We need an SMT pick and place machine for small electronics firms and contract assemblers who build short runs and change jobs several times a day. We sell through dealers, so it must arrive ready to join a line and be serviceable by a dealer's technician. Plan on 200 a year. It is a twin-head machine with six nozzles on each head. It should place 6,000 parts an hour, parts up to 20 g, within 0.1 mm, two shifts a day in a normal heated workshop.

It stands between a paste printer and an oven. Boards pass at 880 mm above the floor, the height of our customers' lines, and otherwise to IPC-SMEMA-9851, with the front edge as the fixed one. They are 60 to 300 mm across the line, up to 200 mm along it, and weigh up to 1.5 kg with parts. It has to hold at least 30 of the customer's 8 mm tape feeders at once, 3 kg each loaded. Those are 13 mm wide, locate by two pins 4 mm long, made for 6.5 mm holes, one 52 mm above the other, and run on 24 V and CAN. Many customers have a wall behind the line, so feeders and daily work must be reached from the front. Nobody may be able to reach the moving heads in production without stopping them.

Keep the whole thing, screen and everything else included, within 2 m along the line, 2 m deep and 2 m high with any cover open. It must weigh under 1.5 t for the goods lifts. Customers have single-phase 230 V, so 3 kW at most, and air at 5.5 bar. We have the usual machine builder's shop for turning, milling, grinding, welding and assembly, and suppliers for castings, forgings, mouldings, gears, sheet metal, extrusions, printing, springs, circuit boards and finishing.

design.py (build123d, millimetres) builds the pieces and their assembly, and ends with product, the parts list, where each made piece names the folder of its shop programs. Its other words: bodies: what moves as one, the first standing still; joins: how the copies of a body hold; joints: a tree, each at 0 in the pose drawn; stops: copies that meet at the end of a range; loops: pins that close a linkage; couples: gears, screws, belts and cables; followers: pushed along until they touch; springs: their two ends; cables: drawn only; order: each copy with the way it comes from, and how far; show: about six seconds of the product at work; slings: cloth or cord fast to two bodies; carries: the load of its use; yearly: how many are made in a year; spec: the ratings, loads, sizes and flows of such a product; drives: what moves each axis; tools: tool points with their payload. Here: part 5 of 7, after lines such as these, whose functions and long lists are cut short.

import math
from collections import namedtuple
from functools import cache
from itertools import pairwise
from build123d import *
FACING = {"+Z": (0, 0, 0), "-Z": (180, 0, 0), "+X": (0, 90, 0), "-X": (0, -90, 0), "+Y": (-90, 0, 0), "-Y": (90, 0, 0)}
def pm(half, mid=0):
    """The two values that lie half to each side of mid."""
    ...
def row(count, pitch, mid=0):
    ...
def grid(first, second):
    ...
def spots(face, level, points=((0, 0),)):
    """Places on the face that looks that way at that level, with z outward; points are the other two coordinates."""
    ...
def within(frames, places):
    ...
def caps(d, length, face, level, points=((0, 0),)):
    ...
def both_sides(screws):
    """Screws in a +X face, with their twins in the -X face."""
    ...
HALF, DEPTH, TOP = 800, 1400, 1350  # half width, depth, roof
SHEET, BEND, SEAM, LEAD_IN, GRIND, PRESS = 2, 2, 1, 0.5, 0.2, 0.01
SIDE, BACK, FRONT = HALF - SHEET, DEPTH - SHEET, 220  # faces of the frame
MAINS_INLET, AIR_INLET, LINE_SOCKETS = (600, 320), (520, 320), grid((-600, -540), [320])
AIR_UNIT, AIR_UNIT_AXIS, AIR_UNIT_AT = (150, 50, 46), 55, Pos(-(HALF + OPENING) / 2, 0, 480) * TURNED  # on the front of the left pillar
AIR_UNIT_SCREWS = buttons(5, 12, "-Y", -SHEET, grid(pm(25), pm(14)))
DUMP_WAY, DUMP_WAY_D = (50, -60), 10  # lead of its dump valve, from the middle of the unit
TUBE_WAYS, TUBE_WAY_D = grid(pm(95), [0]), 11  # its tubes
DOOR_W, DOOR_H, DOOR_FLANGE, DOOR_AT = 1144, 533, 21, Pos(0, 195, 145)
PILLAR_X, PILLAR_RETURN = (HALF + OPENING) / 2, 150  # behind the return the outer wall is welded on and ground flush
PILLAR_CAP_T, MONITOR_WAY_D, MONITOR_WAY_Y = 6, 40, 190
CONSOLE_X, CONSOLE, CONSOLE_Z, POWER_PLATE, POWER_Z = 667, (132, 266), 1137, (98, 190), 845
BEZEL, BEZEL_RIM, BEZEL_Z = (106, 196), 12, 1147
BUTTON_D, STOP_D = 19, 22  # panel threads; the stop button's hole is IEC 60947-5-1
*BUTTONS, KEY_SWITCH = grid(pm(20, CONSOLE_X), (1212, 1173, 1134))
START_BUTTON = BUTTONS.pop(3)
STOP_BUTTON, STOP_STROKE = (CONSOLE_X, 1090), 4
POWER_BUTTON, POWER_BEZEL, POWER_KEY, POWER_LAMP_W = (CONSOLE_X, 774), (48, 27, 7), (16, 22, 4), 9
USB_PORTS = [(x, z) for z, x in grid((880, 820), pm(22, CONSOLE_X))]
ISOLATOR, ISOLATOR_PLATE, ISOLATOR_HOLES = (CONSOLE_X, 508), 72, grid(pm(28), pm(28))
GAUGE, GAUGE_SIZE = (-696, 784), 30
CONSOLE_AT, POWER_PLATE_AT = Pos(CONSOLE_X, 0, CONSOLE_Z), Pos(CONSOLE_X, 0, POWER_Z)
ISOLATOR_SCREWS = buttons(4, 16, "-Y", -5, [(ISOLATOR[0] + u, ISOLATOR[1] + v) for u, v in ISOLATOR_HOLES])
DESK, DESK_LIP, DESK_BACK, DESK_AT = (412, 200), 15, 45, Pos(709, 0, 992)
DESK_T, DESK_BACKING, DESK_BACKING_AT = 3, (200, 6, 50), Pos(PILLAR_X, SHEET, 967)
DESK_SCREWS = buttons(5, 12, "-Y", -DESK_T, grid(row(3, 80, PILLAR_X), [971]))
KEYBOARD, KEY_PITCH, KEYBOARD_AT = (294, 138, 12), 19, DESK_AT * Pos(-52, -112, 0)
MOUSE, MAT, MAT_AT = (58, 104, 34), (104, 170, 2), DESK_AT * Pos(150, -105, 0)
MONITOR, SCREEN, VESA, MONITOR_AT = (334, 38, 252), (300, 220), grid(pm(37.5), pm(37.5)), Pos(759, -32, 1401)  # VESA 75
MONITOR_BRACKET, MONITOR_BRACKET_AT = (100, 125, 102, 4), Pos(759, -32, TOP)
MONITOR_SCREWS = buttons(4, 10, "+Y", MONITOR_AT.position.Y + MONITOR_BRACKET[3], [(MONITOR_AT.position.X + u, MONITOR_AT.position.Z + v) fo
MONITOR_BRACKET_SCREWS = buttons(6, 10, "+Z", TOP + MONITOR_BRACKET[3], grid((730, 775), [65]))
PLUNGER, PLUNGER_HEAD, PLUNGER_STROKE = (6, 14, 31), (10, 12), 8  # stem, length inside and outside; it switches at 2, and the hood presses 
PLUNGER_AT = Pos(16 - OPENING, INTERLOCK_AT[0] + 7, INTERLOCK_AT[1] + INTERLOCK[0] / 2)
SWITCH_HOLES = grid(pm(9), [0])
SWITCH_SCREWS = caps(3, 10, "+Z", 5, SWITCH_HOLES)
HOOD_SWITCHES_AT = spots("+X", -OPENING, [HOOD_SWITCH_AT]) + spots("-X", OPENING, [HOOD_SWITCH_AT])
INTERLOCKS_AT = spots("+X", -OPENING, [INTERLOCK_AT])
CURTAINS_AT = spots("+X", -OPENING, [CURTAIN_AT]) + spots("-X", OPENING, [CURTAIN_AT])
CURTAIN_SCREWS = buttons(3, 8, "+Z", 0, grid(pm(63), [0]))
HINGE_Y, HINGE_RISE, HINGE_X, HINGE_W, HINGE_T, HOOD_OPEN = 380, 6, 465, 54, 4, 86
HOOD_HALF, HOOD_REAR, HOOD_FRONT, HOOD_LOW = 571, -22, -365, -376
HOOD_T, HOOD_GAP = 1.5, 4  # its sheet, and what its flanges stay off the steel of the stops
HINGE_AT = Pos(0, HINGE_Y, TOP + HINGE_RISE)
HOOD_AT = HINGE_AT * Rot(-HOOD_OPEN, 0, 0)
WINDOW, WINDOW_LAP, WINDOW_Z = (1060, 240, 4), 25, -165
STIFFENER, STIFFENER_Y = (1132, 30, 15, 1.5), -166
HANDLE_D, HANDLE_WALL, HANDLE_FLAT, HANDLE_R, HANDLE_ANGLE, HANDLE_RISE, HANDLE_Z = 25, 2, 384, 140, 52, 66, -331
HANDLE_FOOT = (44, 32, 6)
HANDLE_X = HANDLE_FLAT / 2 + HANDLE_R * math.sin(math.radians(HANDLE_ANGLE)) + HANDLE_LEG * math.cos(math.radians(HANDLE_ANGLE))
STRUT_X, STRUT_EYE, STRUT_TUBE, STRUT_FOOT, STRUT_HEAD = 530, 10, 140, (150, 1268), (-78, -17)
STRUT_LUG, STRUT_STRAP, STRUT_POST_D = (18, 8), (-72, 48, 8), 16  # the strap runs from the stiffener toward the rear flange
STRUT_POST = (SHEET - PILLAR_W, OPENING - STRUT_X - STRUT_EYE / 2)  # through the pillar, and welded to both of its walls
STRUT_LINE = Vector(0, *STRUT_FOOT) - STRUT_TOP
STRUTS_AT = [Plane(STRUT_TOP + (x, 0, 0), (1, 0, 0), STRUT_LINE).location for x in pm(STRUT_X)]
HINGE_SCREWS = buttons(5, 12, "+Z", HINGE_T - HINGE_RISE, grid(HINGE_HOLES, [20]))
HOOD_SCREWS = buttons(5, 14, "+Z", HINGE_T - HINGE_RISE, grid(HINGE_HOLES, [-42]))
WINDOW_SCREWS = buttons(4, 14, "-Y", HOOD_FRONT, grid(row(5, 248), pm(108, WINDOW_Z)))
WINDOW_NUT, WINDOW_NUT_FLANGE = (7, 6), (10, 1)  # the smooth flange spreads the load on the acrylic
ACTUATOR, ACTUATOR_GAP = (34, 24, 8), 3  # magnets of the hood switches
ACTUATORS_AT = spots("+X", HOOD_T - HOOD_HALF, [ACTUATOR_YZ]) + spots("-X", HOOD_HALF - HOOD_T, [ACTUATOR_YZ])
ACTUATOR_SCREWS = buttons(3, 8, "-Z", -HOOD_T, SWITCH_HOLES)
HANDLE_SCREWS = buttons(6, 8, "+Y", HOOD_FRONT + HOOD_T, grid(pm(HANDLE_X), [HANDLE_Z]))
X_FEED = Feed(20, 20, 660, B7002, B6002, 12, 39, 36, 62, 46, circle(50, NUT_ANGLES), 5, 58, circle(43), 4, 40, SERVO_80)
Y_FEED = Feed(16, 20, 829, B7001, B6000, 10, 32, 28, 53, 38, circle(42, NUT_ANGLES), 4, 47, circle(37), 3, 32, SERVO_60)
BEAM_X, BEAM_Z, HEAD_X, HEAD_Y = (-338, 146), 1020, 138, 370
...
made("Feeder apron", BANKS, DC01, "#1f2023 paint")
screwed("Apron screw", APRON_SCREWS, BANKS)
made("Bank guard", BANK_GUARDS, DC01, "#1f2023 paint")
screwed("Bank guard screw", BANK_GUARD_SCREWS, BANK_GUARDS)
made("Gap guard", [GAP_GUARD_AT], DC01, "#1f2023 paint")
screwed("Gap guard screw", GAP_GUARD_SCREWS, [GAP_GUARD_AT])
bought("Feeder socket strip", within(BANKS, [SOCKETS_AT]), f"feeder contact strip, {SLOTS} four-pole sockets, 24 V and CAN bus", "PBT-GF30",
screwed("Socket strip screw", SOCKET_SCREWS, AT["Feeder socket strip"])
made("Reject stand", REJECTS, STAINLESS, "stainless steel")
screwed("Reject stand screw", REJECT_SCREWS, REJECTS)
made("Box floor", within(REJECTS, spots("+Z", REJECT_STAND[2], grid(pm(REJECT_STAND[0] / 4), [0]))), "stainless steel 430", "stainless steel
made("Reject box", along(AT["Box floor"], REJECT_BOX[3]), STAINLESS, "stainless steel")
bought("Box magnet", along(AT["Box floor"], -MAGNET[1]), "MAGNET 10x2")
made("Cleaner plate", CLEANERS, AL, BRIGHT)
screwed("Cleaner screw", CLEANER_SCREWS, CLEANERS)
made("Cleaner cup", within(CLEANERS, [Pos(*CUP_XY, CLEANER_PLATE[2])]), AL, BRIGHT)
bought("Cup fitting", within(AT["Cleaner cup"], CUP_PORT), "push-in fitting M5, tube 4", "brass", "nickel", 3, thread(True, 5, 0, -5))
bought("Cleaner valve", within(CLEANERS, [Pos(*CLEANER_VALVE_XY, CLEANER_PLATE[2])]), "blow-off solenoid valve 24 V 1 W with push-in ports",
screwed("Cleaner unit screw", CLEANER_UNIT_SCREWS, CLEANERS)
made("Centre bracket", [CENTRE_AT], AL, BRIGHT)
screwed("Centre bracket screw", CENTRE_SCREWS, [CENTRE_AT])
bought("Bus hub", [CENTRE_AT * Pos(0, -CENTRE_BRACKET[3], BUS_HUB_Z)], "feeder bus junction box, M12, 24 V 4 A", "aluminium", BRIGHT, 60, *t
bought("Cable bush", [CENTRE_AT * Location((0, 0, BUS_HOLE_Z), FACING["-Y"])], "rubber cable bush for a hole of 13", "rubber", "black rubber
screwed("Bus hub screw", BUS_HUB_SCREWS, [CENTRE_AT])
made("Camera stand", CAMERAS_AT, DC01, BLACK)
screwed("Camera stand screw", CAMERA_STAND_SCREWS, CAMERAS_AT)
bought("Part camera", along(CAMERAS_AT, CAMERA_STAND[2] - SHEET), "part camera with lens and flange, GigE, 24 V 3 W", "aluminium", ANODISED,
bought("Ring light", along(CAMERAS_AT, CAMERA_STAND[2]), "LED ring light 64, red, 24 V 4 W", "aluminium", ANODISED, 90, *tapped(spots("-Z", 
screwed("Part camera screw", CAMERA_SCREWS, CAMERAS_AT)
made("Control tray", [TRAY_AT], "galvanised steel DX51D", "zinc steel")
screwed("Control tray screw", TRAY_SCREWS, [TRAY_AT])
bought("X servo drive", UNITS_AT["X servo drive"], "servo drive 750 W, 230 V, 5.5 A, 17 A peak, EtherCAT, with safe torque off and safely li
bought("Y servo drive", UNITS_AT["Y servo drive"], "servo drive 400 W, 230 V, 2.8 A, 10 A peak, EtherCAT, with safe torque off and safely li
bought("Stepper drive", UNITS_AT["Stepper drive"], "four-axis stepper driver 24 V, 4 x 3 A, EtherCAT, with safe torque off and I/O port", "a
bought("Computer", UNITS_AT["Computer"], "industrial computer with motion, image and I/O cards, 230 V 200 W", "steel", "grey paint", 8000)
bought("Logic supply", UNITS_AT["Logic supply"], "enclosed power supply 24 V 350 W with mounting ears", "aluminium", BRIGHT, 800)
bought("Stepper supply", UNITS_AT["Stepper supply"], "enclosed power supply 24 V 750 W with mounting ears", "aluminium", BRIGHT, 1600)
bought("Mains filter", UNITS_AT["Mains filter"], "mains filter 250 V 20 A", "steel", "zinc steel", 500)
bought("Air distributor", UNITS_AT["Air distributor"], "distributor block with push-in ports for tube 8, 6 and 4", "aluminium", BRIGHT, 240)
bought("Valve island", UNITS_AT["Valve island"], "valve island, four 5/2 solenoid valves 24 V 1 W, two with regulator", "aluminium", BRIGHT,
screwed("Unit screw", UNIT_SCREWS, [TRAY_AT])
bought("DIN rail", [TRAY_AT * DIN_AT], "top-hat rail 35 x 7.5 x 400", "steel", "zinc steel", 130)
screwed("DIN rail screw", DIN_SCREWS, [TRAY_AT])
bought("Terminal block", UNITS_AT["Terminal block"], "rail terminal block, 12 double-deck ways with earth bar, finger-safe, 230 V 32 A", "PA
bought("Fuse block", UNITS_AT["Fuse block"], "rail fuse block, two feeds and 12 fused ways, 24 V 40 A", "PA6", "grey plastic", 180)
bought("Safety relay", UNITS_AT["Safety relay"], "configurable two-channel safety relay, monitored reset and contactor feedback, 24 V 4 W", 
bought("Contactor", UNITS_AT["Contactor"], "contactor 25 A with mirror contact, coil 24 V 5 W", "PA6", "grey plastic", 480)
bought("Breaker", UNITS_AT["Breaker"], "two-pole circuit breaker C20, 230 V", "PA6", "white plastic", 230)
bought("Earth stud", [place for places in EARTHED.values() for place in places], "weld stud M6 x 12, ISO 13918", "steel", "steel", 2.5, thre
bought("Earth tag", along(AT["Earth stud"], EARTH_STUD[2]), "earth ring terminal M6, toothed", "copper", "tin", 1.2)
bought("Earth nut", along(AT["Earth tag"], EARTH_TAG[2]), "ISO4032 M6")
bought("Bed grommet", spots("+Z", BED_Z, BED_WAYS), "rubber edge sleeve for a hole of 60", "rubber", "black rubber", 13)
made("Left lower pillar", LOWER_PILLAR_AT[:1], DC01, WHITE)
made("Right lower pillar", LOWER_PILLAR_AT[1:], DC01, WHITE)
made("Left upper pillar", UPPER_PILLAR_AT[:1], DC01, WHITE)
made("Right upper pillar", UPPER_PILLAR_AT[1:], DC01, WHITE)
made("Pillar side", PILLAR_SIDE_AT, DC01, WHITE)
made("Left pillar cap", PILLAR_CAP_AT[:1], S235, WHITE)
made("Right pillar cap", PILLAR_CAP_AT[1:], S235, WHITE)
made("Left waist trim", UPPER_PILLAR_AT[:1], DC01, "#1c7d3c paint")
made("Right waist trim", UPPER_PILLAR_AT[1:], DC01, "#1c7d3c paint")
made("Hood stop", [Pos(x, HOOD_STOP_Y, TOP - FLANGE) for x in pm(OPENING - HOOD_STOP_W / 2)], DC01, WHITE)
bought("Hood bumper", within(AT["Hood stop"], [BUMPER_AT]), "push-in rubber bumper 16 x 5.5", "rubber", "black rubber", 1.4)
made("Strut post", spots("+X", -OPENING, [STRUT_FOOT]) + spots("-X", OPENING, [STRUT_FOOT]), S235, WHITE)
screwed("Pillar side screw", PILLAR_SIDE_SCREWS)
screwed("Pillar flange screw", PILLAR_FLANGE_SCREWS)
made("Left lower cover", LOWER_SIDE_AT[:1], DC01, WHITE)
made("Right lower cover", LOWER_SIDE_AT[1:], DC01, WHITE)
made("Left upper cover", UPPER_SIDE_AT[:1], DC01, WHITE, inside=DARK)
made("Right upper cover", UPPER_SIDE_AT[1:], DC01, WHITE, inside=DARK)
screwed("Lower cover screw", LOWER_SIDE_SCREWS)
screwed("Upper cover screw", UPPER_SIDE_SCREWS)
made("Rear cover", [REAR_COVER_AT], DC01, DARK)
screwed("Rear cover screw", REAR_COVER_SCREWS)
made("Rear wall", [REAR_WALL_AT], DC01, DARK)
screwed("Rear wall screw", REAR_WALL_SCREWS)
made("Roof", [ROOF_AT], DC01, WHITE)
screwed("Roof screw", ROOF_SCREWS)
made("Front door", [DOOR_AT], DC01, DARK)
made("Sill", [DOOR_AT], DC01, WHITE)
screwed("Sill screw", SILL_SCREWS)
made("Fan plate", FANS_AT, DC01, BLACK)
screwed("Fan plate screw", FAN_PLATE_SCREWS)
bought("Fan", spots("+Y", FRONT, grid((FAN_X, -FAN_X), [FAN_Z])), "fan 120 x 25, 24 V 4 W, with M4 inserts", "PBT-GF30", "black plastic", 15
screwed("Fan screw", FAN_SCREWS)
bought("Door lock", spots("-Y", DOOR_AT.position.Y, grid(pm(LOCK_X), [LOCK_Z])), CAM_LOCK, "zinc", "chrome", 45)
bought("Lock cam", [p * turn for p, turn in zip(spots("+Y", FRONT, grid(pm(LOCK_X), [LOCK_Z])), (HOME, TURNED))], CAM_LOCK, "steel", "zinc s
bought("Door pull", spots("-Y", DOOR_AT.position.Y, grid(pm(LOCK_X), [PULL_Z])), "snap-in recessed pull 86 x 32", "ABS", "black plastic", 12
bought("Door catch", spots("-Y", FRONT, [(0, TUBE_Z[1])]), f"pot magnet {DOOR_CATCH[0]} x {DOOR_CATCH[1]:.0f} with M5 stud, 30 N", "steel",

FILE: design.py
PANEL_THREAD = thread(True, STOP_D, 0, -14, 1.5)
bought("Mains gland", spots("+Y", DEPTH, [MAINS_INLET]), "cable gland M22 with strain relief", "PA6", "black plastic", 14, PANEL_THREAD)
bought("Air inlet", spots("+Y", DEPTH, [AIR_INLET]), "bulkhead push-in union M22, tube 8", "brass", "nickel", 45, PANEL_THREAD)
bought("Line socket", spots("+Y", DEPTH, LINE_SOCKETS), "SMEMA round panel socket, 14 pins", "PA6", "black plastic", 15, PANEL_THREAD)
bought("Rear panel nut", spots("-Y", BACK, [MAINS_INLET, AIR_INLET, *LINE_SOCKETS]), "panel nut M22x1.5", "brass", "nickel", 8, thread(False, STOP_D, 0, 5, 1.5))
bought("Air unit", [AIR_UNIT_AT], "air preparation unit: lockable shut-off, 20 um filter with water trap, regulator 0.55 MPa, dump valve 24 V 2 W", "aluminium", BRIGHT, 900, *tapped(AIR_UNIT_SCREWS.places, 5, 15, SHEET))
screwed("Air unit screw", AIR_UNIT_SCREWS, [AIR_UNIT_AT])
bought("Dump grommet", within([AIR_UNIT_AT], spots("+Y", 0, [DUMP_WAY])), "rubber grommet for a hole of 10", "rubber", "black rubber", 0.4)
bought("Tube grommet", within([AIR_UNIT_AT], spots("+Y", 0, TUBE_WAYS)), "rubber grommet for a hole of 11 and tube 8", "rubber", "black rubber", 0.4)

# Console
BUTTON_THREAD = thread(True, BUTTON_D, 0, -18, 1)
STOP, MAIN_SWITCH, DISPLAY, LCD = "emergency stop button, 22 hole, 40 mushroom, 2 NC, with legend disc", "rotary main isolator switch 32 A, 2 poles, lockable, with earth terminal and shrouded supply terminals", "digital air pressure switch 30 x 30, 24 V 1 W, with panel clip", "LCD monitor 15 inch, 24 V 20 W, VESA 75"
made("Console plate", [CONSOLE_AT], AL_SHEET, "#2a2d38 paint")
made("Power plate", [POWER_PLATE_AT], AL_SHEET, "#2a2d38 paint")
made("Console bezel", [Pos(CONSOLE_X, -SHEET, BEZEL_Z)], AL_SHEET, WHITE)
bought("Push button", spots("-Y", -SHEET, BUTTONS), "steel push button 19, momentary, 24 V", "stainless steel", "stainless steel", 22, BUTTON_THREAD)
bought("Green button", spots("-Y", -SHEET, [START_BUTTON]), "push button 19, momentary, green, 24 V", "PC", "#25c060 plastic", 15, BUTTON_THREAD)
TWIN = "twin push button off and on, 22 hole, with pilot lamp, 24 V"
bought("Power button", spots("-Y", -SHEET, [POWER_BUTTON]), TWIN, "PA6", "black plastic", 35, PANEL_THREAD)
for (key, colour), x in zip((("Red button", "red"), ("Pilot lens", "white"), ("On button", "#25c060")), row(3, (POWER_KEY[0] + POWER_LAMP_W + SEAM) / 2)):
    bought(key, within(AT["Power button"], [Pos(x, 0, POWER_BEZEL[2])]), TWIN, "PC", f"{colour} plastic", 1.5)
bought("Key switch", spots("-Y", -SHEET, [KEY_SWITCH]), "key switch 19, 24 V", "zinc", "black plastic", 25, BUTTON_THREAD)
bought("USB port", spots("-Y", -SHEET, USB_PORTS), "USB panel socket, round, 19", "PA6", "black plastic", 12, BUTTON_THREAD)
bought("Button nut", spots("+Y", SHEET, [*BUTTONS, START_BUTTON, KEY_SWITCH, *USB_PORTS]), "panel nut M19x1", "brass", "nickel", 4, thread(False, BUTTON_D, 0, 3, 1))
bought("Stop disc", spots("-Y", -SHEET, [STOP_BUTTON]), STOP, "PC", "yellow plastic", 3)
bought("Stop button", along(AT["Stop disc"], 1), STOP, "PA6", "black plastic", 30, PANEL_THREAD)
bought("Stop mushroom", AT["Stop button"], STOP, "PA6", "red plastic", 15)
bought("Stop button nut", spots("+Y", SHEET, [STOP_BUTTON, POWER_BUTTON]), "panel nut M22x1.5", "brass", "nickel", 8, thread(False, STOP_D, 0, 5, 1.5))
bought("Isolator plate", spots("-Y", 0, [ISOLATOR]), MAIN_SWITCH, "PC", "#e8b010 plastic", 25)
bought("Isolator knob", AT["Isolator plate"], MAIN_SWITCH, "PA6", "#b01c1c plastic", 35)
bought("Isolator", along(AT["Isolator plate"], -SHEET), MAIN_SWITCH, "PA6-GF30 V0", "grey plastic", 170, *tapped(spots("+Z", 0, ISOLATOR_HOLES), 4, 12))
screwed("Isolator screw", ISOLATOR_SCREWS)
bought("Pressure display", spots("-Y", 0, [GAUGE]), DISPLAY, "PBT-GF30", "#aab0b4 plastic", 40)
bought("Display clip", along(AT["Pressure display"], -SHEET), DISPLAY, "acetal", "white plastic", 5)
bought("Hood switch", HOOD_SWITCHES_AT, "coded magnetic safety switch, 8 mm range, 24 V 1 W", "PBT-GF30", "#d6d23c plastic", 25)
LIMIT_SWITCH = "plunger limit switch, stroke 8, 24 V"
bought("Hood interlock", INTERLOCKS_AT, LIMIT_SWITCH, "PBT-GF30", "black plastic", 40)
bought("Interlock plunger", [PLUNGER_AT], LIMIT_SWITCH, "acetal", "black plastic", 3)
screwed("Switch screw", SWITCH_SCREWS, INTERLOCKS_AT + HOOD_SWITCHES_AT)
bought("Switch nut", within(INTERLOCKS_AT + HOOD_SWITCHES_AT, spots("-Z", -SHEET, SWITCH_HOLES)), "ISO4032 M3")
bought("Light curtain", CURTAINS_AT, "safety light curtain type 4, 14 mm resolution, field 104, sender and receiver, 24 V 3 W", "aluminium", BLACK, 145, *tapped(CURTAIN_SCREWS.places, 3, 10, SHEET))
screwed("Curtain screw", CURTAIN_SCREWS, CURTAINS_AT)
made("Keyboard tray", [DESK_AT], STAINLESS, "stainless steel")
made("Tray backing", [DESK_BACKING_AT], S235, WHITE)
screwed("Keyboard tray screw", DESK_SCREWS)
bought("Keyboard", [KEYBOARD_AT], "compact USB keyboard", "ABS", "#4a4a4c plastic", 420)
bought("Mouse mat", [MAT_AT], "mouse mat 104 x 170", "rubber", "black rubber", 30)
bought("Mouse", [MAT_AT * Pos(-20, 5, MAT[2])], "USB mouse", "ABS", "black plastic", 85)
made("Monitor bracket", [MONITOR_BRACKET_AT], S235, WHITE)
screwed("Monitor bracket screw", MONITOR_BRACKET_SCREWS)
bought("Monitor", [MONITOR_AT], LCD, "ABS", "white plastic", 1700, *tapped(spots("+Y", 0, VESA), 4, 9))
bought("Screen", [MONITOR_AT * Pos(0, 2 - MONITOR[1], 0)], LCD, "glass", "#aeb8c8 plastic", 500)
screwed("Monitor screw", MONITOR_SCREWS)
bought("Monitor grommet", [Pos(PILLAR_X, MONITOR_WAY_Y, TOP)], "split rubber grommet for a hole of 40", "rubber", "black rubber", 11)

# Hood
HINGE, STRUT = "die-cast butt hinge 54 wide, with stop", "gas spring 6/15, stroke 100, length 265, 300 N, damped both ways, eyes"
HANDLE_AT = HOOD_AT * Location((0, HOOD_FRONT, HANDLE_Z), FACING["-Y"])
made("Hood", [HOOD_AT], DC01, DARK)
made("Hood stiffener", [HOOD_AT * Pos(0, STIFFENER_Y, -HINGE_RISE - HOOD_T - STIFFENER[2] / 2)], S235, DARK)
made("Strut lug", [HOOD_AT * Pos(x, *STRUT_HEAD) for x in pm(STRUT_X - STRUT_EYE / 2 - STRUT_LUG[1] / 2)], S235, DARK)

made("Window", [HOOD_AT * Pos(0, HOOD_FRONT + HOOD_T, WINDOW_Z)], "acrylic", "#1f6fd0 plastic")
screwed("Window screw", WINDOW_SCREWS, [HOOD_AT])
bought("Window nut", along(AT["Window screw"], -HOOD_T - WINDOW[2], FLIP), "nylon-insert flange nut M4, smooth flange 10", "steel", "zinc steel", 1.6, thread(False, WINDOW_SCREWS.d, 0, WINDOW_NUT[1]))
made("Handle", along([HANDLE_AT], HANDLE_FOOT[2]), S235, WHITE)
made("Handle foot", within([HANDLE_AT], spots("+Z", 0, grid(pm(HANDLE_X), [0]))), S235, WHITE)
screwed("Handle screw", HANDLE_SCREWS, [HOOD_AT])
bought("Switch actuator", within([HOOD_AT], ACTUATORS_AT), "coded actuator for a magnetic safety switch, with M3 inserts", "PBT-GF30", "black plastic", 14, *tapped(spots("-Z", 0, SWITCH_HOLES), 3, ACTUATOR[2]))
screwed("Actuator screw", ACTUATOR_SCREWS, AT["Switch actuator"])
bought("Fixed leaf", [HINGE_AT * Pos(x, 0, 0) for x in pm(HINGE_X)], HINGE, "zinc", BLACK, 65)
bought("Moving leaf", [HOOD_AT * Pos(x, 0, 0) for x in pm(HINGE_X)], HINGE, "zinc", BLACK, 80)
screwed("Hinge screw", HINGE_SCREWS, [HINGE_AT])
screwed("Hood screw", HOOD_SCREWS, [HOOD_AT])
bought("Hood nut", along(AT["Hood screw"], -HINGE_T - HOOD_T, FLIP), "ISO7040 M5")
bought("Strut tube", STRUTS_AT, STRUT, "steel", BLACK, 75)
bought("Strut rod", STRUTS_AT, STRUT, "steel", "black steel", 35)
STRUT_PIVOTS = within([HOOD_AT], both_sides(caps(6, 9, "+X", STRUT_X - STRUT_EYE / 2, [STRUT_HEAD])).places) + along(AT["Strut post"], STRUT_POST[1])
bought("Strut pivot", STRUT_PIVOTS, "shoulder screw 8 x 10, M6", "steel", "zinc steel", 11, thread(True, 6, 0, -9))

# ---------------------------------------------------------------- bodies, joints and drives

X, Y, Z = [1, 0, 0], [0, 1, 0], [0, 0, 1]
LEFT, FORE, DOWN = [-1, 0, 0], [0, -1, 0], [0, 0, -1]
HANDS = ("left", "right")


def share(k, n, *pieces):
    """Of each piece's copies, the k-th of n equal lots."""
    return [f"{p}-{i + 1}" for p in pieces for i in range(k * len(AT[p]) // n, (k + 1) * len(AT[p]) // n)]


def every(*pieces):
    return share(0, 1, *pieces)


def earth_of(piece):
    """The earth stud of that piece, with its tag and nut."""
    return share(list(EARTHED).index(piece), len(EARTHED), "Earth stud", "Earth tag", "Earth nut")


def where(copy):
    piece, _, number = copy.rpartition("-")
    return AT[piece][int(number) - 1]


def axis_of(copy, sign=1):
    return [round(sign * v, 6) + 0.0 for v in where(copy).z_axis.direction]


def joined(how, first, second):
    """Each copy of the first piece with the copy of the second that it belongs to."""
    a, b = every(first), every(second)
    return [[copy, b[k * len(b) // len(a)], how] for k, copy in enumerate(a)]


bodies, joints, stops, couples, drives, springs, slings, loops, followers, tools = {"frame": ["Bed-1"]}, [], [], [], [], [], [], [], [], []


def moving(name, kind, on, copies, axis, travel=None, at=None, **more):
    """A body, and the joint of the same name that carries it."""
    bodies[name] = copies
    joints.append({"name": name, "type": kind, "on": on, "moves": name, "at": list(at or where(copies[0]).position), "axis": axis, **({"range": list(travel)} if travel else {}), **more})


def stopped(joint, travel, *pairs):
    stops.extend({"joint": joint, "at": end, "between": list(pair)} for end, pair in zip(travel, pairs))


def driven(joint, by, rated, peak, speed):
    drives.append({"joint": joint, "by": by, "rated": rated, "peak": peak, "speed": speed, "brake": False})


def screw_axis(joint, axis, feed, k, on, torque, speed, sense):
    """The turning side of a ball screw drive: screw, inner rings, lock nut, coupling and rotor."""
    turning = share(k, 2, *(f"{axis} {p}" for p in ("ball screw", "fixed inner ring", "tail inner ring", "lock nut", "coupling", "servo shaft")))
    moving(f"{joint} screw", "hinge", on, turning, sense)
    couples.append({"follows": f"{joint} screw", "drive": joint, "ratio": -360 / feed.lead, "between": share(k, 2, f"{axis} ball screw", f"{axis} ball nut"), "unit": True})
    thrust = round(0.9 * 2000 * math.pi * torque / feed.lead)
    driven(joint, share(k, 2, f"{axis} servo", f"{axis} servo shaft"), thrust, 3 * thrust, speed)


GIVE_WAY = 30  # the left bridge steps aside before the right one goes to its inner end

for k, hand in enumerate(HANDS):
    bridge, head = f"{hand} x", f"{hand} y"
    x_travel = [x - BEAM_X[k] - HEAD_X for x in X_STOPS[k]]  # the bridges take turns in the middle: controller and buffers keep them 280 apart
    y_travel = [y - HEAD_Y for y in Y_STOPS]
    moving(bridge, "slide", "frame", share(k, 2, "X carriage", "Leg carriage", "X ball nut", "X nut screw", "X nut housing", "Saddle", "Saddle screw", "X housing screw", "Pedestal", "Pedestal bolt", "Leg shoe", "Beam leg",
           "Shoe screw", "Beam leg screw", "Y beam", "Beam screw", "Y rail", "Y rail screw", "Y fixed outer ring", "Y tail outer ring", "Y servo", "Y cap screw", "Y motor screw", "Y bearing plate",
           "Y bearing cap", "Y tail plate", "Y motor mount", "Y tail screw", "Y mount screw", "Stop post", "Y buffer", "Front post screw", "Rear post screw", "Beam cap", "Beam cap screw",
           "Y cable chain", "X chain plate", "X chain plate screw", "Leg top screw", "Beam dowel", "Pedestal dowel", "Bridge buffer", "Home sensor", "Home sensor screw")
           + share(k, 3, "Sensor flag", "Flag screw") + share(2 * k + 1, 4, "X chain screw") + share(2 * k, 4, "Y chain screw"), X, x_travel, **({"after": {"left x": -GIVE_WAY}} if k else {}))
    moving(head, "slide", bridge, share(k, 2, "Y carriage", "Y ball nut", "Y nut screw", "Y nut housing", "Carriage plate", "Carriage screw", "Y housing screw", "Head plate", "Head dowel", "Head screw", "Guide block",
           "Guide block screw", "Spindle bush", "Z rail", "Z rail screw", "Z motor", "Z motor screw", "Z idler stud", "Z idler nut", "Z belt", "Return spring", "Head cheek", "Cheek screw", "Manifold", "Manifold screw",
           "Manifold inlet", "Manifold plug", "Nozzle valve", "Valve screw", "Ejector", "Tie bar", "Tie bar screw", "Vacuum sensor bank", "Sensor bank screw", "Head cover", "Head cover screw",
           "Mark camera", "Mark camera screw", "Release nipple", "Chain arm", "Chain arm screw", "Chain nut", "Head junction", "Head junction screw", "Head driver", "Head driver screw", "Guide block dowel")
           + share(k, 3, "Valve board", "Board standoff", "Board screw") + share(2 * k + 1, 4, "Y chain screw"), Y, y_travel)
    screw_axis(bridge, "X", X_FEED, k, "frame", 2.39, 1000, X)
    screw_axis(head, "Y", Y_FEED, k, bridge, 1.27, 1000, Y)
    stopped(bridge, x_travel, *[(f"X nut housing-{k + 1}", buffer) for buffer in share(k, 2, "X buffer")[::1 - 2 * k]])
    stopped(head, y_travel, *[(f"Y nut housing-{k + 1}", buffer) for buffer in share(k, 2, "Y buffer")[::-1]])
    slings += [[f"X cable chain-{k + 1}", "frame", bridge], [f"Y cable chain-{k + 1}", bridge, head]]
    for n in range(NOZZLES):
        lot, lift, turn = (k * NOZZLES + n, 2 * NOZZLES), f"{hand} z{n + 1}", f"{hand} r{n + 1}"
        slider, holder, spring, pulley, idler, belt, tip = share(*lot, "Slider", "Nozzle holder", "Return spring", "Z pulley", "Z idler", "Z belt", "Nozzle tip")
        moving(lift, "slide", head, share(*lot, "Z carriage", "Slider", "Slider screw", "Belt clamp", "Clamp screw", "R motor", "Air joint", "R motor screw"), Z, (-Z_TRAVEL, 0))
        moving(f"{lift} pulley", "hinge", head, share(*lot, "Z pulley", "Z pulley set screw", "Z motor shaft"), FORE)
        moving(f"{lift} idler", "hinge", head, [idler], FORE)
        moving(turn, "hinge", lift, share(*lot, "R motor shaft", "Spindle", "Nozzle holder", "Ball plunger", "Key pin", "Nozzle"), Z, (-180, 180))
        moving(f"{hand} cushion {n + 1}", "slide", turn, [tip], Z, (0, CUSHION), holds_by="load")  # a spring in the bought nozzle holds the tip out
        couples.append({"follows": f"{lift} pulley", "drive": lift, "between": [pulley, slider], "belt": belt})
        couples.append({"follows": f"{lift} idler", "drive": f"{lift} pulley", "between": [idler, pulley], "belt": belt})
        stopped(lift, (-Z_TRAVEL, 0), (slider, f"Guide block-{k + 1}"), (holder, *share(*lot, "Spindle bush")))
        seat = where(spring).position
        springs.append({"copy": spring, "from": [head, list(seat)], "to": [lift, list(seat + (0, 0, SPRING_L))]})
        driven(lift, share(*lot, "Z motor", "Z motor shaft"), 12, 23, 500)
        driven(turn, share(*lot, "R motor", "R motor shaft"), 0.02, 0.03, 4800)
        tools.append({"on": tip, "at": list(where(tip).position - (0, 0, NOZZLE_L)), "payload_kg": 0.02})
    moving(f"{hand} table", "slide", "frame", share(k, 2, "Lift piston", "Support table", "Table screw", "Support pin"), Z, (0, LIFT_STROKE))
    driven(f"{hand} table", share(k, 2, "Lift cylinder", "Lift piston"), 140, 157, 50)
    moving(f"{hand} stop", "slide", "frame", share(k, 2, "Stop pin"), Z, (0, STOPPER_STROKE))
    driven(f"{hand} stop", share(k, 2, "Stop cylinder", "Stop pin"), 30, 33, 100)

WIDTH_TRAVEL = [w - LANE_W for w in LANE_RANGE]
moving("width", "slide", "frame", every("Rod bush", "Rear conveyor rail", "Width block", "Width block screw", "Left lead nut", "Right lead nut") + share(2, 3, "Sensor flag", "Flag screw")
       + share(1, 2, "Belt strip", "Middle strip", "Strip screw", "Clamp lip", "Lip screw", "Blade spacer", "Blade screw", "Pulley outer ring", "Belt idler stud", "Edge belt", "Middle belt"), Y, WIDTH_TRAVEL)
for n, (clamp, on, table) in enumerate((("left front clamp", "frame", 1), ("right front clamp", "frame", 2), ("right rear clamp", "width", 2), ("left rear clamp", "width", 1))):
    blade, post = f"Clamp blade-{n + 1}", f"Blade screw-{2 * n + 1}"
    moving(clamp, "slide", on, [blade], Z, (0, BLADE_STROKE))
    stopped(clamp, (0, BLADE_STROKE), (blade, post), (blade, post))
    followers.append({"joint": clamp, "between": [blade, f"Support table-{table}"], "toward": -1})
stopped("width", WIDTH_TRAVEL, ("Width block-1", "Rod sleeve-1"), ("Width block-1", "Rod sleeve-3"))
for k, hand in enumerate(HANDS):
    moving(f"{hand} lead screw", "hinge", "frame", [f"{hand.title()} lead screw-1", *share(k, 2, "Link pulley", "Link set screw")], Y)
couples.append({"follows": "left lead screw", "drive": "width", "ratio": -360 / LEAD_SCREW[1], "between": ["Left lead screw-1", "Left lead nut-1"], "unit": True})
couples.append({"follows": "right lead screw", "drive": "left lead screw", "between": ["Link pulley-2", "Link pulley-1"], "belt": "Link belt-1"})  # its nut moves the rail too
driven("width", ["Width motor-1", "Left lead screw-1"], 500, 1000, 20)
BELTS = ("Edge belt-1", "Middle belt-1", "Edge belt-2", "Edge belt-3", "Middle belt-2", "Edge belt-4")
for k in range(len(STAGE_X)):
    stage = f"belt {k + 1}"
    moving(stage, "hinge", "frame", share(k, 6, "Belt pulley", "Pulley inner ring", "Pulley circlip") + share(k, 3, "Hex shaft", "Hex coupling", "Belt motor shaft"), Y)
    moving(f"{stage} rear", "hinge", "width", share(k + 3, 6, "Belt pulley", "Pulley inner ring", "Pulley circlip"), Y)
    couples.append({"follows": f"{stage} rear", "drive": stage, "ratio": 1, "between": [f"Belt pulley-{k + 4}", f"Hex shaft-{k + 1}"]})
    for wheel, on, n in ((stage, "frame", k), (f"{stage} rear", "width", k + 3)):
        for count, idler in enumerate(share(n, 6, "Belt idler"), 1):  # the last two run on the belt's back
            moving(f"{wheel} idler {count}", "hinge", on, [idler], Y)
            couples.append({"follows": f"{wheel} idler {count}", "drive": wheel, "between": [idler, f"Belt pulley-{n + 1}"], "belt": BELTS[n], "crossed": count > 2})
    driven(stage, share(k, 3, "Belt motor", "Belt motor shaft"), 0.8, 1.2, 2000)

# The gas in the struts holds the hood up with 44 N m against 15, and carries it down to 14 degrees; from there it settles on its bumpers with 2 J. Gas and oil are left out
moving("hood", "hinge", "frame", every("Hood", "Hood stiffener", "Strut lug", "Window", "Window screw", "Window nut", "Handle", "Handle foot", "Handle screw", "Moving leaf", "Hood screw", "Hood nut", "Switch actuator", "Actuator screw")
       + share(0, 2, "Strut pivot") + earth_of("Hood"), X, (0, HOOD_OPEN), holds_by=["Strut tube-1", "Strut rod-1"])
stopped("hood", (0, HOOD_OPEN), ("Moving leaf-1", "Roof-1"), ("Hood stiffener-1", "Hood bumper-1"))
for k, hand in enumerate(HANDS):
    moving(f"{hand} strut", "hinge", "hood", share(k, 2, "Strut tube"), X)
    moving(f"{hand} strut rod", "slide", f"{hand} strut", share(k, 2, "Strut rod"), list(STRUT_LINE.normalized()), (-100, 0))
    loops.append({"between": [f"{hand} strut rod", "frame"], "at": [pm(STRUT_X)[k], *STRUT_FOOT], "axis": X})
moving("hood interlock", "slide", "frame", every("Interlock plunger"), Z, (-PLUNGER_STROKE, 0))
followers.append({"joint": "hood interlock", "between": ["Interlock plunger-1", "Hood-1"], "toward": 1})
moving("stop button", "slide", "frame", every("Stop mushroom"), Y, (0, STOP_STROKE), holds_by=["Stop button-1", "Stop mushroom-1"])
moving("isolator", "hinge", "frame", every("Isolator knob"), FORE, (0, 90), holds_by=["Isolator-1", "Isolator knob-1"])

# Screws on the bridges, heads and conveyor get medium thread locker, and threads that carry air get sealant.
joins = [
    *[j for part in ("Frame leg", "X bearer") for j in joined("weld", part, "Bed")],  # MIG fillets throughout the frames
    *joined("weld", "Foot plate", "Frame leg"), *joined("weld", "Rail pad", "X bearer"),
    *[[f"Long rail-{n + 1}", f"Frame leg-{leg}", "weld"] for n in range(4) for leg in ((3, 4), (1, 2))[n // 2]],
    *[[f"Side rail-{n + 1}", f"Frame leg-{leg}", "weld"] for n in range(4) for leg in ((2, 3), (1, 4))[n // 2]],
    *[[f"Cross rail-{n + 1}", f"Long rail-{rail + n // 2}", "weld"] for n in range(4) for rail in (1, 3)],
    *[[f"Post-{post}", f"Post foot-{foot}", "weld"] for post, foot in ((1, 2), (2, 4), (3, 3), (4, 1))],
    *[[f"Roof side rail-{n + 1}", f"Post-{post}", "weld"] for n in range(2) for post in ((2, 3), (1, 4))[n]],
    *[["Roof rail-1", rail, "weld"] for rail in every("Roof side rail")], *[["Roof rail-2", post, "weld"] for post in share(0, 2, "Post")],
    *[[part, f"{hand} upper pillar-1", "weld"] for n, hand in enumerate(("Left", "Right"), 1)  # TIG stitches on the sheet
      for part in (f"{hand} lower pillar-1", f"{hand} pillar cap-1", f"Hood stop-{n}", f"Strut post-{n}", f"Pillar side-{n}")],
    ["Pillar side-1", "Left lower pillar-1", "weld"], ["Pillar side-2", "Right lower pillar-1", "weld"],
    *joined("weld", "Hood stiffener", "Hood"), *joined("weld", "Strut lug", "Hood"), *joined("weld", "Handle foot", "Handle"), *joined("weld", "Tray backing", "Right upper pillar"),
    *joined("weld", "Box floor", "Reject box"),  # all round, tight to the smallest chips
    *[[stud, f"{piece}-1", "weld"] for stud, piece in zip(every("Earth stud"), EARTHED)],
    *joined("glue", "Left waist trim", "Left lower pillar"), *joined("glue", "Right waist trim", "Right lower pillar"),  # acrylic tape
    *joined("glue", "Spindle", "R motor shaft"),  # retaining compound, which also seals the vacuum
    *joined("glue", "Spindle bush", "Guide block"), *joined("glue", "Rod bush", "Width block"),  # gap-filling retaining compound
    *joined("glue", "Console bezel", "Console plate"), *joined("glue", "Box magnet", "Reject stand"), *joined("magnet", "Box floor", "Box magnet"), *joined("magnet", "Front door", "Door catch"),
    *[j for axis in "XY" for j in (
        *joined("press", f"{axis} tail inner ring", f"{axis} ball screw"),  # the outer ring floats
        *joined("clamp", f"{axis} coupling", f"{axis} ball screw"), *joined("clamp", f"{axis} coupling", f"{axis} servo shaft"))],
    *joined("press", "Guide block dowel", "Head plate"), *joined("press", "Key pin", "Nozzle holder"), *joined("press", "Head dowel", "Carriage plate"), *joined("press", "Beam dowel", "Pedestal"),
    *joined("press", "Pedestal dowel", "Saddle"), *joined("press", "X block dowel", "Bed"),
    *joined("press", "Bed grommet", "Bed"), *joined("press", "Monitor grommet", "Right pillar cap"), *joined("press", "Cable bush", "Centre bracket"),
    *joined("press", "Hood bumper", "Hood stop"), *joined("press", "Dump grommet", "Left lower pillar"), *joined("press", "Tube grommet", "Left lower pillar"),
    *joined("press", "Pulley inner ring", "Belt pulley"), *joined("snap", "Pulley circlip", "Belt pulley"),
    *[[ring, f"{rail} conveyor rail-1", "glue"] for k, rail in enumerate(("Front", "Rear")) for ring in share(k, 2, "Pulley outer ring")],  # retaining compound, with activator
    ["Left lead nut-1", "Width block-1", "press"], ["Right lead nut-1", "Width block-2", "press"],
    *[[bush, rail, "press"] for bush, rail in zip(every("Lead screw bush"), ("Front conveyor rail-1", "Front conveyor rail-1", "Conveyor back-1"))],
    *[[sleeve, f"Guide rod-{n % 2 + 1}", "press"] for n, sleeve in enumerate(every("Rod sleeve"))],
    *joined("clamp", "Hex coupling", "Hex shaft"), *joined("clamp", "Hex coupling", "Belt motor shaft"),
    *[j for gear in DIN_GEAR for j in joined("snap", gear, "DIN rail")],
    *joined("clamp", "Door lock", "Front door"), *joined("snap", "Door pull", "Front door"), *joined("clamp", "Display clip", "Pressure display"),
    *joined("rests", "Keyboard", "Keyboard tray"), *joined("rests", "Mouse mat", "Keyboard tray"), *joined("rests", "Mouse", "Mouse mat"),
]

# ---------------------------------------------------------------- order of assembly


def put(copies, way=None, travel=60):
    """One step: these copies come from that way."""
    return [{"put": copies, **({"from": way, "travel": travel} if way else {})}]


def one_by_one(copies, way, travel=60):
    return [step for copy in copies for step in put([copy], way, travel)]


def fit(copies, travel=70):
    """Screws, nuts and studs, each along its own axis."""
    ways = {}
    for copy in copies:
        ways.setdefault(tuple(axis_of(copy)), []).append(copy)
    return [step for way, lot in ways.items() for step in put(lot, list(way), travel)]


def aside(name, steps, way=None, travel=60, path=None):
    """A group that is built on the bench and then brought in."""
    return [{"group": name, "steps": steps}, {"put": [f"@{name}"], "path": path} if path else put([f"@{name}"], way, travel)[0]]


def earth_steps(piece):
    return [step for copy in earth_of(piece) for step in fit([copy], 30)]


def cover_steps(cover, way):
    return aside(cover.lower(), [*put(every(cover)), *earth_steps(cover)], way, 300)


def frame_steps():
    return [*put(["Bed-1"]), *put(every("Frame leg"), DOWN), *put(share(0, 2, "Long rail"), FORE, 200), *put(share(1, 2, "Long rail"), Y, 200),
            *put(share(0, 2, "Side rail"), LEFT, 200), *put(share(1, 2, "Side rail"), X, 200), *put(share(1, 2, "Cross rail"), DOWN, 600), *put(share(0, 2, "Cross rail"), DOWN, 200),
            *put(every("Foot plate"), DOWN), *put(every("X bearer"), Z), *put(every("Rail pad"), Z), *earth_steps("Bed"), *put(every("Bed grommet"), Z, 160),
            *put(every("Foot nut"), DOWN), *put(every("Levelling foot"), DOWN, 150)]


def screw_steps(axis, k, block):
    """A ball screw with its nut, housing and fixed bearing."""
    my = lambda *pieces: share(k, 2, *(f"{axis} {p}" for p in pieces))
    tail, motor = (axis_of(*my("ball screw"), sign) for sign in (1, -1))
    pair = [step for n in (2 * k, 2 * k + 1) for step in put(share(n, 4, f"{axis} fixed inner ring", f"{axis} fixed outer ring"), motor, 80)]
    return [*put(my("ball screw", "ball nut")), *put(my("nut housing"), tail, 400), *fit(my("nut screw")), *put(my(block), motor, 80), *pair, *put(my("bearing cap"), motor),
            *fit(my("lock nut")), *fit(my("cap screw")), *put(my("coupling"), motor), *put(my("tail inner ring", "tail outer ring"), tail)]


def flag_steps(n):
    return [*fit(share(n, 3, "Sensor flag")), *fit(share(n, 3, "Flag screw"))]


def x_drive_steps(k):
    my = lambda *pieces: share(k, 2, *pieces)
    tail, motor = (axis_of(*my("X ball screw"), sign) for sign in (1, -1))
    drive = [*screw_steps("X", k, "bearing block"), *flag_steps(k), *put(my("X motor plate"), motor, 120), *fit(my("X flange screw")), *put(my("X tail block"), tail), *fit(my("X buffer"), 30),
             *put(my("X servo", "X servo shaft"), motor), *fit(my("X motor screw"), 160)]
    return [*fit(my("X block dowel")), *aside(f"{HANDS[k]} x screw", drive, Z, 200), *fit(my("X block bolt"), 160)]


def beam_steps(k):
    my = lambda *pieces: share(k, 2, *pieces)
    rear_post, front_post = my("Stop post")
    return [*put(my("Y beam")), *put(my("Y rail"), X), *fit(my("Y rail screw")), *fit(my("Home sensor")), *fit(my("Home sensor screw")),
            *aside(f"{HANDS[k]} leg", [*put(my("Beam leg")), *put(my("Leg shoe"), DOWN), *fit(my("Beam leg screw"))], DOWN), *fit(my("Leg top screw"), 150),
            *aside(f"{HANDS[k]} y screw", screw_steps("Y", k, "bearing plate"), X, 150), *put(my("Y carriage")[2:], FORE, 320), *put(my("Y carriage")[:2], FORE, 250), *put(my("Y tail plate"), FORE), *fit(my("Y tail screw")),
            *put(my("Y motor mount"), Y, 100), *fit(my("Y mount screw"), 120), *put(my("Y servo", "Y servo shaft"), Y), *fit(my("Y motor screw"), 150),
            *put([rear_post, front_post], X), *fit(my("Front post screw", "Rear post screw")), *fit(my("Y buffer"), 20), *put(my("Beam cap"), FORE), *fit(my("Beam cap screw")),
            *put(my("Carriage plate"), X), *fit(my("Carriage screw", "Y housing screw", "Head dowel")), *put(my("Head junction"), X), *fit(my("Head junction screw")),
            *fit(share(k, 3, "Board standoff")), *put(share(k, 3, "Valve board"), X), *fit(share(k, 3, "Board screw"))]


def head_steps(k):
    my = lambda *pieces: share(k, 2, *pieces)
    steps = [*put(my("Head plate")), *put(my("Z rail"), FORE), *fit(my("Z rail screw")), *put(my("Z carriage"), DOWN, 180)]
    lots = [(k * NOZZLES + n, 2 * NOZZLES) for n in range(NOZZLES)]
    for lot in lots:
        steps += [*put(share(*lot, "Z motor", "Z motor shaft"), Y, 100), *put(share(*lot, "Z idler", "Z idler stud"), FORE)]
    steps += [*fit(my("Z motor screw")), *put(my("Z pulley"), FORE), *fit(my("Z pulley set screw")), {"put": my("Z belt"), "in_place": "wound"}, *fit(my("Z idler nut"))]
    for lot in lots:
        steps += [*put(share(*lot, "Slider"), FORE), *fit(share(*lot, "Slider screw")), *put(share(*lot, "Belt clamp"), FORE), *fit(share(*lot, "Clamp screw"), 140)]
    for lot in lots:
        steps += aside(f"spindle {lot[0] + 1}", [*put(share(*lot, "R motor", "R motor shaft", "Air joint")), *put(share(*lot, "Spindle"), DOWN)], Z, 320)
    return [*steps, *fit(my("R motor screw"), 120), *put(my("Return spring"), DOWN, 120),
            *put(my("Guide block"), DOWN), *put(my("Guide block dowel"), Y), *fit(my("Guide block screw")), *put(my("Spindle bush"), DOWN),
            *[step for lot in lots for step in aside(f"holder {lot[0] + 1}", [*put(share(*lot, "Nozzle holder")), *fit(share(*lot, "Key pin"))], DOWN)],
            *[step for lot in lots for step in put(share(*lot, "Nozzle", "Nozzle tip"), DOWN)], *fit(my("Ball plunger")),
            *put(my("Head cheek"), FORE), *fit(my("Cheek screw")), *put(my("Head driver"), Y), *fit(my("Head driver screw")),
            *aside(f"{HANDS[k]} manifold", [*put(my("Manifold")), *fit(my("Manifold inlet", "Manifold plug")), *put(my("Ejector", "Release nipple"), DOWN), *put(my("Nozzle valve"), Z), *fit(my("Valve screw"))], Z, 140),
            *fit(my("Manifold screw")), *aside(f"{HANDS[k]} tie bar", [*put(my("Tie bar")), *put(my("Vacuum sensor bank"), Y), *fit(my("Sensor bank screw"))], FORE), *fit(my("Tie bar screw"))]


def bridge_steps(k):
    my, hand = lambda *pieces: share(k, 2, *pieces), HANDS[k]
    return [*put(my("Saddle"), Z), *fit(my("Saddle screw", "X housing screw", "Pedestal dowel")), *put(my("Pedestal", "X chain plate"), Z), *fit(my("Pedestal bolt", "X chain plate screw", "Beam dowel", "Bridge buffer"), 120),
            *aside(f"{hand} beam", beam_steps(k), Z, 400), *fit(my("Beam screw", "Shoe screw"), 150), *aside(f"{hand} head", head_steps(k), path=[[20, 0, 0], [0, 0, 450]]), *fit(my("Head screw")),
            {"put": my("Mark camera"), "path": [[0, -66, 0], [0, 0, 350]]}, *fit(my("Mark camera screw")), *put(my("Chain arm"), LEFT), *fit(my("Chain arm screw")), *put(my("Head cover"), Z, 150), *fit(my("Head cover screw"), 30),
            {"put": my("X cable chain", "Y cable chain"), "in_place": "threaded"}, *fit(my("X chain screw", "Y chain screw")), *fit(my("Chain nut"))]


def rail_steps(k):
    """A conveyor rail with its strips, pulleys, belts and lips."""
    my, inside = lambda *pieces: share(k, 2, *pieces), (Y, FORE)[k]
    units = [*zip(my("Pulley inner ring"), my("Pulley outer ring")), *zip(my("Belt idler"), my("Belt idler stud"))]
    wheels = [step for unit in units for step in put(list(unit), inside)]
    return [*put([("Front", "Rear")[k] + " conveyor rail-1"]), *put(my("Belt strip", "Middle strip"), inside), *fit(my("Strip screw")), *wheels, *put(my("Belt pulley"), inside),
            *fit(my("Pulley circlip"), 30), {"put": my("Edge belt", "Middle belt"), "in_place": "wound"}, *put(my("Blade spacer"), inside), *put(my("Clamp blade"), inside), *fit(my("Blade screw")),
            *put(my("Clamp lip"), Z), *fit(my("Lip screw"))]


def conveyor_steps():
    rear = [*rail_steps(1), *put(every("Width block"), DOWN), *fit(every("Width block screw")), *flag_steps(2), *put(every("Rod bush", "Left lead nut", "Right lead nut"), FORE)]
    back = [*put(["Conveyor back-1"]), *put(["Width motor-1", "Left lead screw-1"], Y, 450), *fit(share(3, 4, "Conveyor motor screw")), *put(["Lead screw bush-3"], Y), *put(["Right lead screw-1"], FORE),
            *put(every("Link pulley"), FORE, 420), *fit(every("Link set screw"), 100), {"put": ["Link belt-1"], "in_place": "wound"}]  # the belt winds both screws into their nuts
    return [*rail_steps(0), *put(every("Lead screw bush")[:2], Y), *[step for k in (0, 1) for step in put(share(k, 2, "Stop cylinder", "Stop pin"), Y)], *put(every("Board sensor"), Y),
            *fit(every("Stop cylinder screw", "Board sensor screw")), *put(every("Guide rod"), Y), *fit(share(0, 2, "Rod screw")), *put(share(0, 2, "Rod sleeve"), Y, 420),
            *aside("rear rail", rear, Y, 450), *put(share(1, 2, "Rod sleeve"), Y),
            *put(every("Hex shaft"), Y, 480), *put(every("Hex coupling"), Y), *aside("width drive", back, Y, 450), *fit(share(1, 2, "Rod screw")),
            *[step for k in range(3) for step in put(share(k, 3, "Belt motor", "Belt motor shaft"), Y) + fit(share(k, 4, "Conveyor motor screw"))],
            *put(["Link tensioner-1"], Z, 120), *fit(every("Tensioner screw"))]


def bank_steps(k):
    my = lambda *pieces: share(k, 2, *pieces)
    cleaner = [*put(my("Cleaner plate")), *put(my("Cleaner cup", "Cleaner valve"), Z), *fit(my("Cleaner unit screw", "Cup fitting"))]
    return [*put(my("Feeder base")), *put(my("Feeder upright"), Y), *fit(my("Upright screw")), *put(my("Feeder socket strip"), FORE, 220), *put(my("Feeder comb"), FORE, 220),
            *put(my("Latch bar"), Z, 120), *fit(my("Comb screw", "Socket strip screw", "Latch bar screw")), *put(my("Feeder apron"), FORE), *fit(my("Apron screw")),
            *put(my("Reject stand"), Z, 120), *fit(my("Reject stand screw")), *put(my("Box magnet"), Z), *aside(f"{HANDS[k]} cleaner", cleaner, Z, 120), *fit(my("Cleaner screw"))]


def tray_steps():
    return [*put(["Control tray-1"]), *earth_steps("Control tray"), *put(every(*UNITS, "DIN rail"), Z), *fit(every("Unit screw", "DIN rail screw"), 200), *put(every(*DIN_GEAR), Z),
            *fit(share(2, 3, "Board standoff")), *put(["Valve board-3"], Z), *fit(share(2, 3, "Board screw"))]


def pillar_steps(k):
    hand, inward = HANDS[k].title(), (X, LEFT)[k]
    steps = [*put([f"{hand} upper pillar-1"]), *put([f"{hand} lower pillar-1"], DOWN), *put(share(k, 2, "Pillar side"), Y), *put([f"{hand} pillar cap-1"], Z), *put(share(k, 2, "Hood stop", "Strut post"), inward, 300),
             *put(["Tray backing-1"], Y, 400) * k, *earth_steps(f"{hand} lower pillar"), *put([f"{hand} waist trim-1"], [-inward[0], -1, 0]), *fit(share(k, 2, "Hood bumper")), *put(share(k, 2, "Hood switch"), inward), *fit(share(k + 1, 3, "Switch screw", "Switch nut")),
             {"put": share(k, 2, "Light curtain"), "path": [[-10 * inward[0], 0, 0], [0, 400, 0]]}, *fit(share(k, 2, "Curtain screw"))]
    if hand == "Left":
        return [*steps, {"put": every("Hood interlock", "Interlock plunger"), "path": [[0, 0, -35], [60, 0, 0]]}, *fit(share(0, 3, "Switch screw", "Switch nut")),
                *put(["Pressure display-1"], FORE), *put(["Display clip-1"], Y, 400),
                *fit(every("Tube grommet", "Dump grommet")), *put(["Air unit-1"], FORE), *fit(every("Air unit screw"))]
    return [*steps, *put(every("Console plate", "Power plate", "Isolator plate"), FORE), *put(every("Console bezel", "Stop disc"), FORE),
            *put(every("Push button", "Green button", "Key switch", "USB port"), FORE), *put(every("Stop button", "Stop mushroom"), FORE),
            *put(every("Power button", "Red button", "Pilot lens", "On button"), FORE), *fit(every("Button nut", "Stop button nut"), 400),
            *put(["Isolator-1"], Y, 400), *fit(every("Isolator screw")), *put(["Isolator knob-1"], FORE)]


def hood_steps():
    outside, inside, face, behind = axis_of("Hood-1"), axis_of("Hood-1", -1), axis_of("Handle-1"), axis_of("Handle-1", -1)
    return [*put(["Hood-1"]), *put(every("Hood stiffener", "Strut lug"), inside, 400), *earth_steps("Hood"), *put(["Window-1"], behind), *fit(every("Window screw")), *fit(every("Window nut"), 30),
            *aside("handle", [*put(["Handle-1"]), *put(every("Handle foot"), behind)], face), *fit(every("Handle screw")), *fit(every("Switch actuator")), *fit(every("Actuator screw")),
            *[step for k in (0, 1) for step in put(share(k, 2, "Moving leaf", "Fixed leaf"), outside)], *fit(every("Hood screw")), *fit(every("Hood nut"))]


order = [
    *aside("base frame", frame_steps()),
    *put(every("X rail", "Leg rail"), Z), *fit(every("X rail screw", "Leg rail screw"), 200),
    *[step for n in range(4) for step in put(share(n, 4, "X carriage"), X, 1250)], *one_by_one(every("Leg carriage"), X, 1250),
    *put(every("Travel sensor"), Z, 200), *fit(every("Travel sensor screw"), 200), *x_drive_steps(0), *x_drive_steps(1),
    *[step for k in (0, 1) for step in put(share(k, 2, "Lift cylinder", "Lift piston"), Z, 200)], *fit(every("Lift screw"), 200),
    *put(every("Support table"), Z), *fit(every("Table screw")),
    *aside("conveyor", conveyor_steps(), path=[[0, 0, 32], [0, -35, 0], [0, 0, 250]]), *fit(every("Conveyor bolt", "Support pin"), 200),
    *[step for k in (0, 1) for step in aside(f"{HANDS[k]} camera", [*put(share(k, 2, "Camera stand")), *put(share(k, 2, "Ring light"), Z), *put(share(k, 2, "Part camera"), DOWN, 150),
                                                                    *fit(share(k, 2, "Part camera screw"), 150)], Z, 200)], *fit(every("Camera stand screw"), 200),
    *aside("centre bracket", [*put(["Centre bracket-1"]), *put(["Bus hub-1", "Cable bush-1"], FORE), *fit(every("Bus hub screw"))], Z, 200), *fit(every("Centre bracket screw"), 200),
    *bridge_steps(1), *bridge_steps(0),
    *aside("control tray", tray_steps(), path=[[0, 0, 20], [0, 1200, 0]]), *fit(every("Control tray screw")),
    *[step for k in (0, 1) for step in aside(f"fan {k + 1}", [*put(share(k, 2, "Fan plate")), *put(share(k, 2, "Fan"), Y), *fit(share(1 - k, 2, "Fan screw"))], FORE, 150)],
    *put(["Sill-1"], FORE, 150), *fit(every("Fan plate screw", "Sill screw", "Door catch")),
    *aside("upper frame", [*put(["Roof side rail-1"]), *put(every("Roof rail"), X), *put(["Roof side rail-2"], X), *put(every("Post"), DOWN), *put(every("Post foot"), DOWN), *earth_steps("Post"), *earth_steps("Roof rail")], Z, 700), *fit(every("Post bolt"), 560),
    *aside("left pillar", pillar_steps(0), FORE, 450), *aside("right pillar", pillar_steps(1), FORE, 450), *fit(every("Pillar side screw", "Pillar flange screw")),
    *put(every("Feeder riser"), FORE, 400), *[step for k in (0, 1) for step in aside(f"{HANDS[k]} bank", bank_steps(k), FORE, 400)], *fit(every("Bank bolt"), 90),
    *[step for box, floor in zip(every("Reject box"), every("Box floor")) for step in aside(box.lower(), [*put([box]), *put([floor], DOWN)], FORE, 400)],
    *put(every("Bank guard", "Gap guard"), FORE, 400), *fit(every("Bank guard screw", "Gap guard screw"), 90),
    {"group": "door", "steps": [*put(["Front door-1"]), *earth_steps("Front door"), *put(every("Door lock", "Door pull"), FORE)]},
    {"put": ["@door"], "turn": {"at": list(DOOR_AT.position + (0, SHEET + BEND, 0)), "axis": X, "angle": 2}, "path": [[0, 0, 10], [0, -300, 0]]}, *put(every("Lock cam"), Y, 1300),
    *cover_steps("Left lower cover", LEFT), *cover_steps("Right lower cover", X),
    *cover_steps("Left upper cover", LEFT), *cover_steps("Right upper cover", X), *fit(every("Lower cover screw", "Upper cover screw")),
    *aside("rear cover", [*put(["Rear cover-1"]), *earth_steps("Rear cover"), *fit(every("Mains gland", "Air inlet", "Line socket")),
                          *fit(every("Rear panel nut"))], Y),
    *cover_steps("Rear wall", Y), *cover_steps("Roof", Z), *fit(every("Rear cover screw", "Rear wall screw", "Roof screw")),
    *aside("hood", hood_steps(), Z, 100), *fit(every("Hinge screw"), 20),
    *[step for k in (0, 1) for step in put(share(k, 2, "Strut tube", "Strut rod"), FORE, 450)], *fit(every("Strut pivot"), 22),
    *put(["Keyboard tray-1"], FORE), *fit(every("Keyboard tray screw"), 250), *put(["Keyboard-1", "Mouse mat-1"], Z, 40), *put(["Mouse-1"], Z),
    *aside("monitor", [*put(["Monitor-1", "Screen-1"]), *put(["Monitor bracket-1"], Y), *fit(every("Monitor screw"), 150)], Z, 100), *fit(every("Monitor bracket screw", "Monitor grommet")),
]

# ---------------------------------------------------------------- cables and tubes

POWER, EARTH, SIGNAL, MOTOR, AIR, BUS = "black rubber", "#8fb520 plastic", "grey plastic", "#26262a plastic", "#d8e2ee plastic", "#7a3c96 plastic"
PILLAR_WAY = (640, 330)  # where the looms enter a pillar
HOLD_TO_RUN = "Push button-3"  # beside the key switch


def wire(d, finish, *route):
    """A cable along a route of corners, each rounded to four diameters or its own radius; a name changes the body that carries it."""
    body, stations = "frame", []
    for item in route:
        if isinstance(item, str):
            body = item
        else:
            stations.append((body, Vector(*item[:3]), (*item, 4 * d)[3]))
    ways = [(b[1] - a[1]).normalized() for a, b in pairwise(stations)]
    through = []
    for (body, corner, radius), before, after in zip(stations, ways[:1] + ways, ways + ways[-1:]):
        cut = radius * math.tan(math.radians(before.get_angle(after)) / 2)
        for point, way in ((corner - before * cut, before), (corner + after * cut, after)):
            if not through or (point - Vector(through[-1][1])).length > 1:
                through.append([body, [round(v, 1) for v in point], [round(v, 3) for v in way]])
    return {"d": d, "finish": finish, "through": through}


def on(copy, *points):
    """Points given in that copy's own coordinates."""
    return [tuple((where(copy) * Pos(p)).position) for p in points]


def plug(unit, socket=0, side=0):
    """From a socket on top of a control unit up to the looms."""
    name = unit.rpartition("-")[0]
    _, depth, height = (UNITS | DIN_GEAR)[name][0]
    (x, y, z), = on(unit, (side, socket * depth / 3, height + 6) if name in UNITS else (side, socket * 14, height))
    return [(x, y, z), (x, y, LOOM_Z)]


def link(d, finish, first, second):
    """A lead between two units on the tray."""
    top = max(first[0][2], second[0][2]) + 5 * d
    return wire(d, finish, first[0], (*first[0][:2], max(top, LOOM_Z - 90)), (*second[0][:2], max(top, LOOM_Z - 90)), second[0])


def port(copy, point, rise):
    """From a keyed socket on a head straight outward."""
    floor = (DRIVER if "driver" in copy else JUNCTION)[2] - PORT[2]
    return on(copy, (*point, floor), (*point, floor + rise))


def valve_plug(n):
    (x, y, z), = on("Valve board-3", (*VALVE_PLUGS[n], BOARD[2]))
    return [(x, y, z), (x, y, LOOM_Z)]


def up(way, z, dx=0, dy=0):
    """From the looms through a way in the bed to that height."""
    return [(way[0] + dx, way[1] + dy, level) for level in (LOOM_Z, z)]


def pillar(x, y, z):
    """From the looms into a pillar, and up in it to that point."""
    return [(math.copysign(PILLAR_WAY[0], x), PILLAR_WAY[1], LOOM_Z), (x, y, LOOM_Z), (x, y, z)]


def chain_run(copy, chain, lane, fixed, bend, free):
    low, high, radius = CHAIN_T / 2, chain.height - CHAIN_T / 2, (chain.height - CHAIN_T) / 2
    mouth, *turns, end = on(copy, (CHAIN_TAB, lane, low), (-chain.lower - radius, lane, low), (-chain.lower - radius, lane, high), (chain.upper - chain.lower, lane, high))
    return [fixed, mouth, bend, *[(*p, radius) for p in turns], free, end]
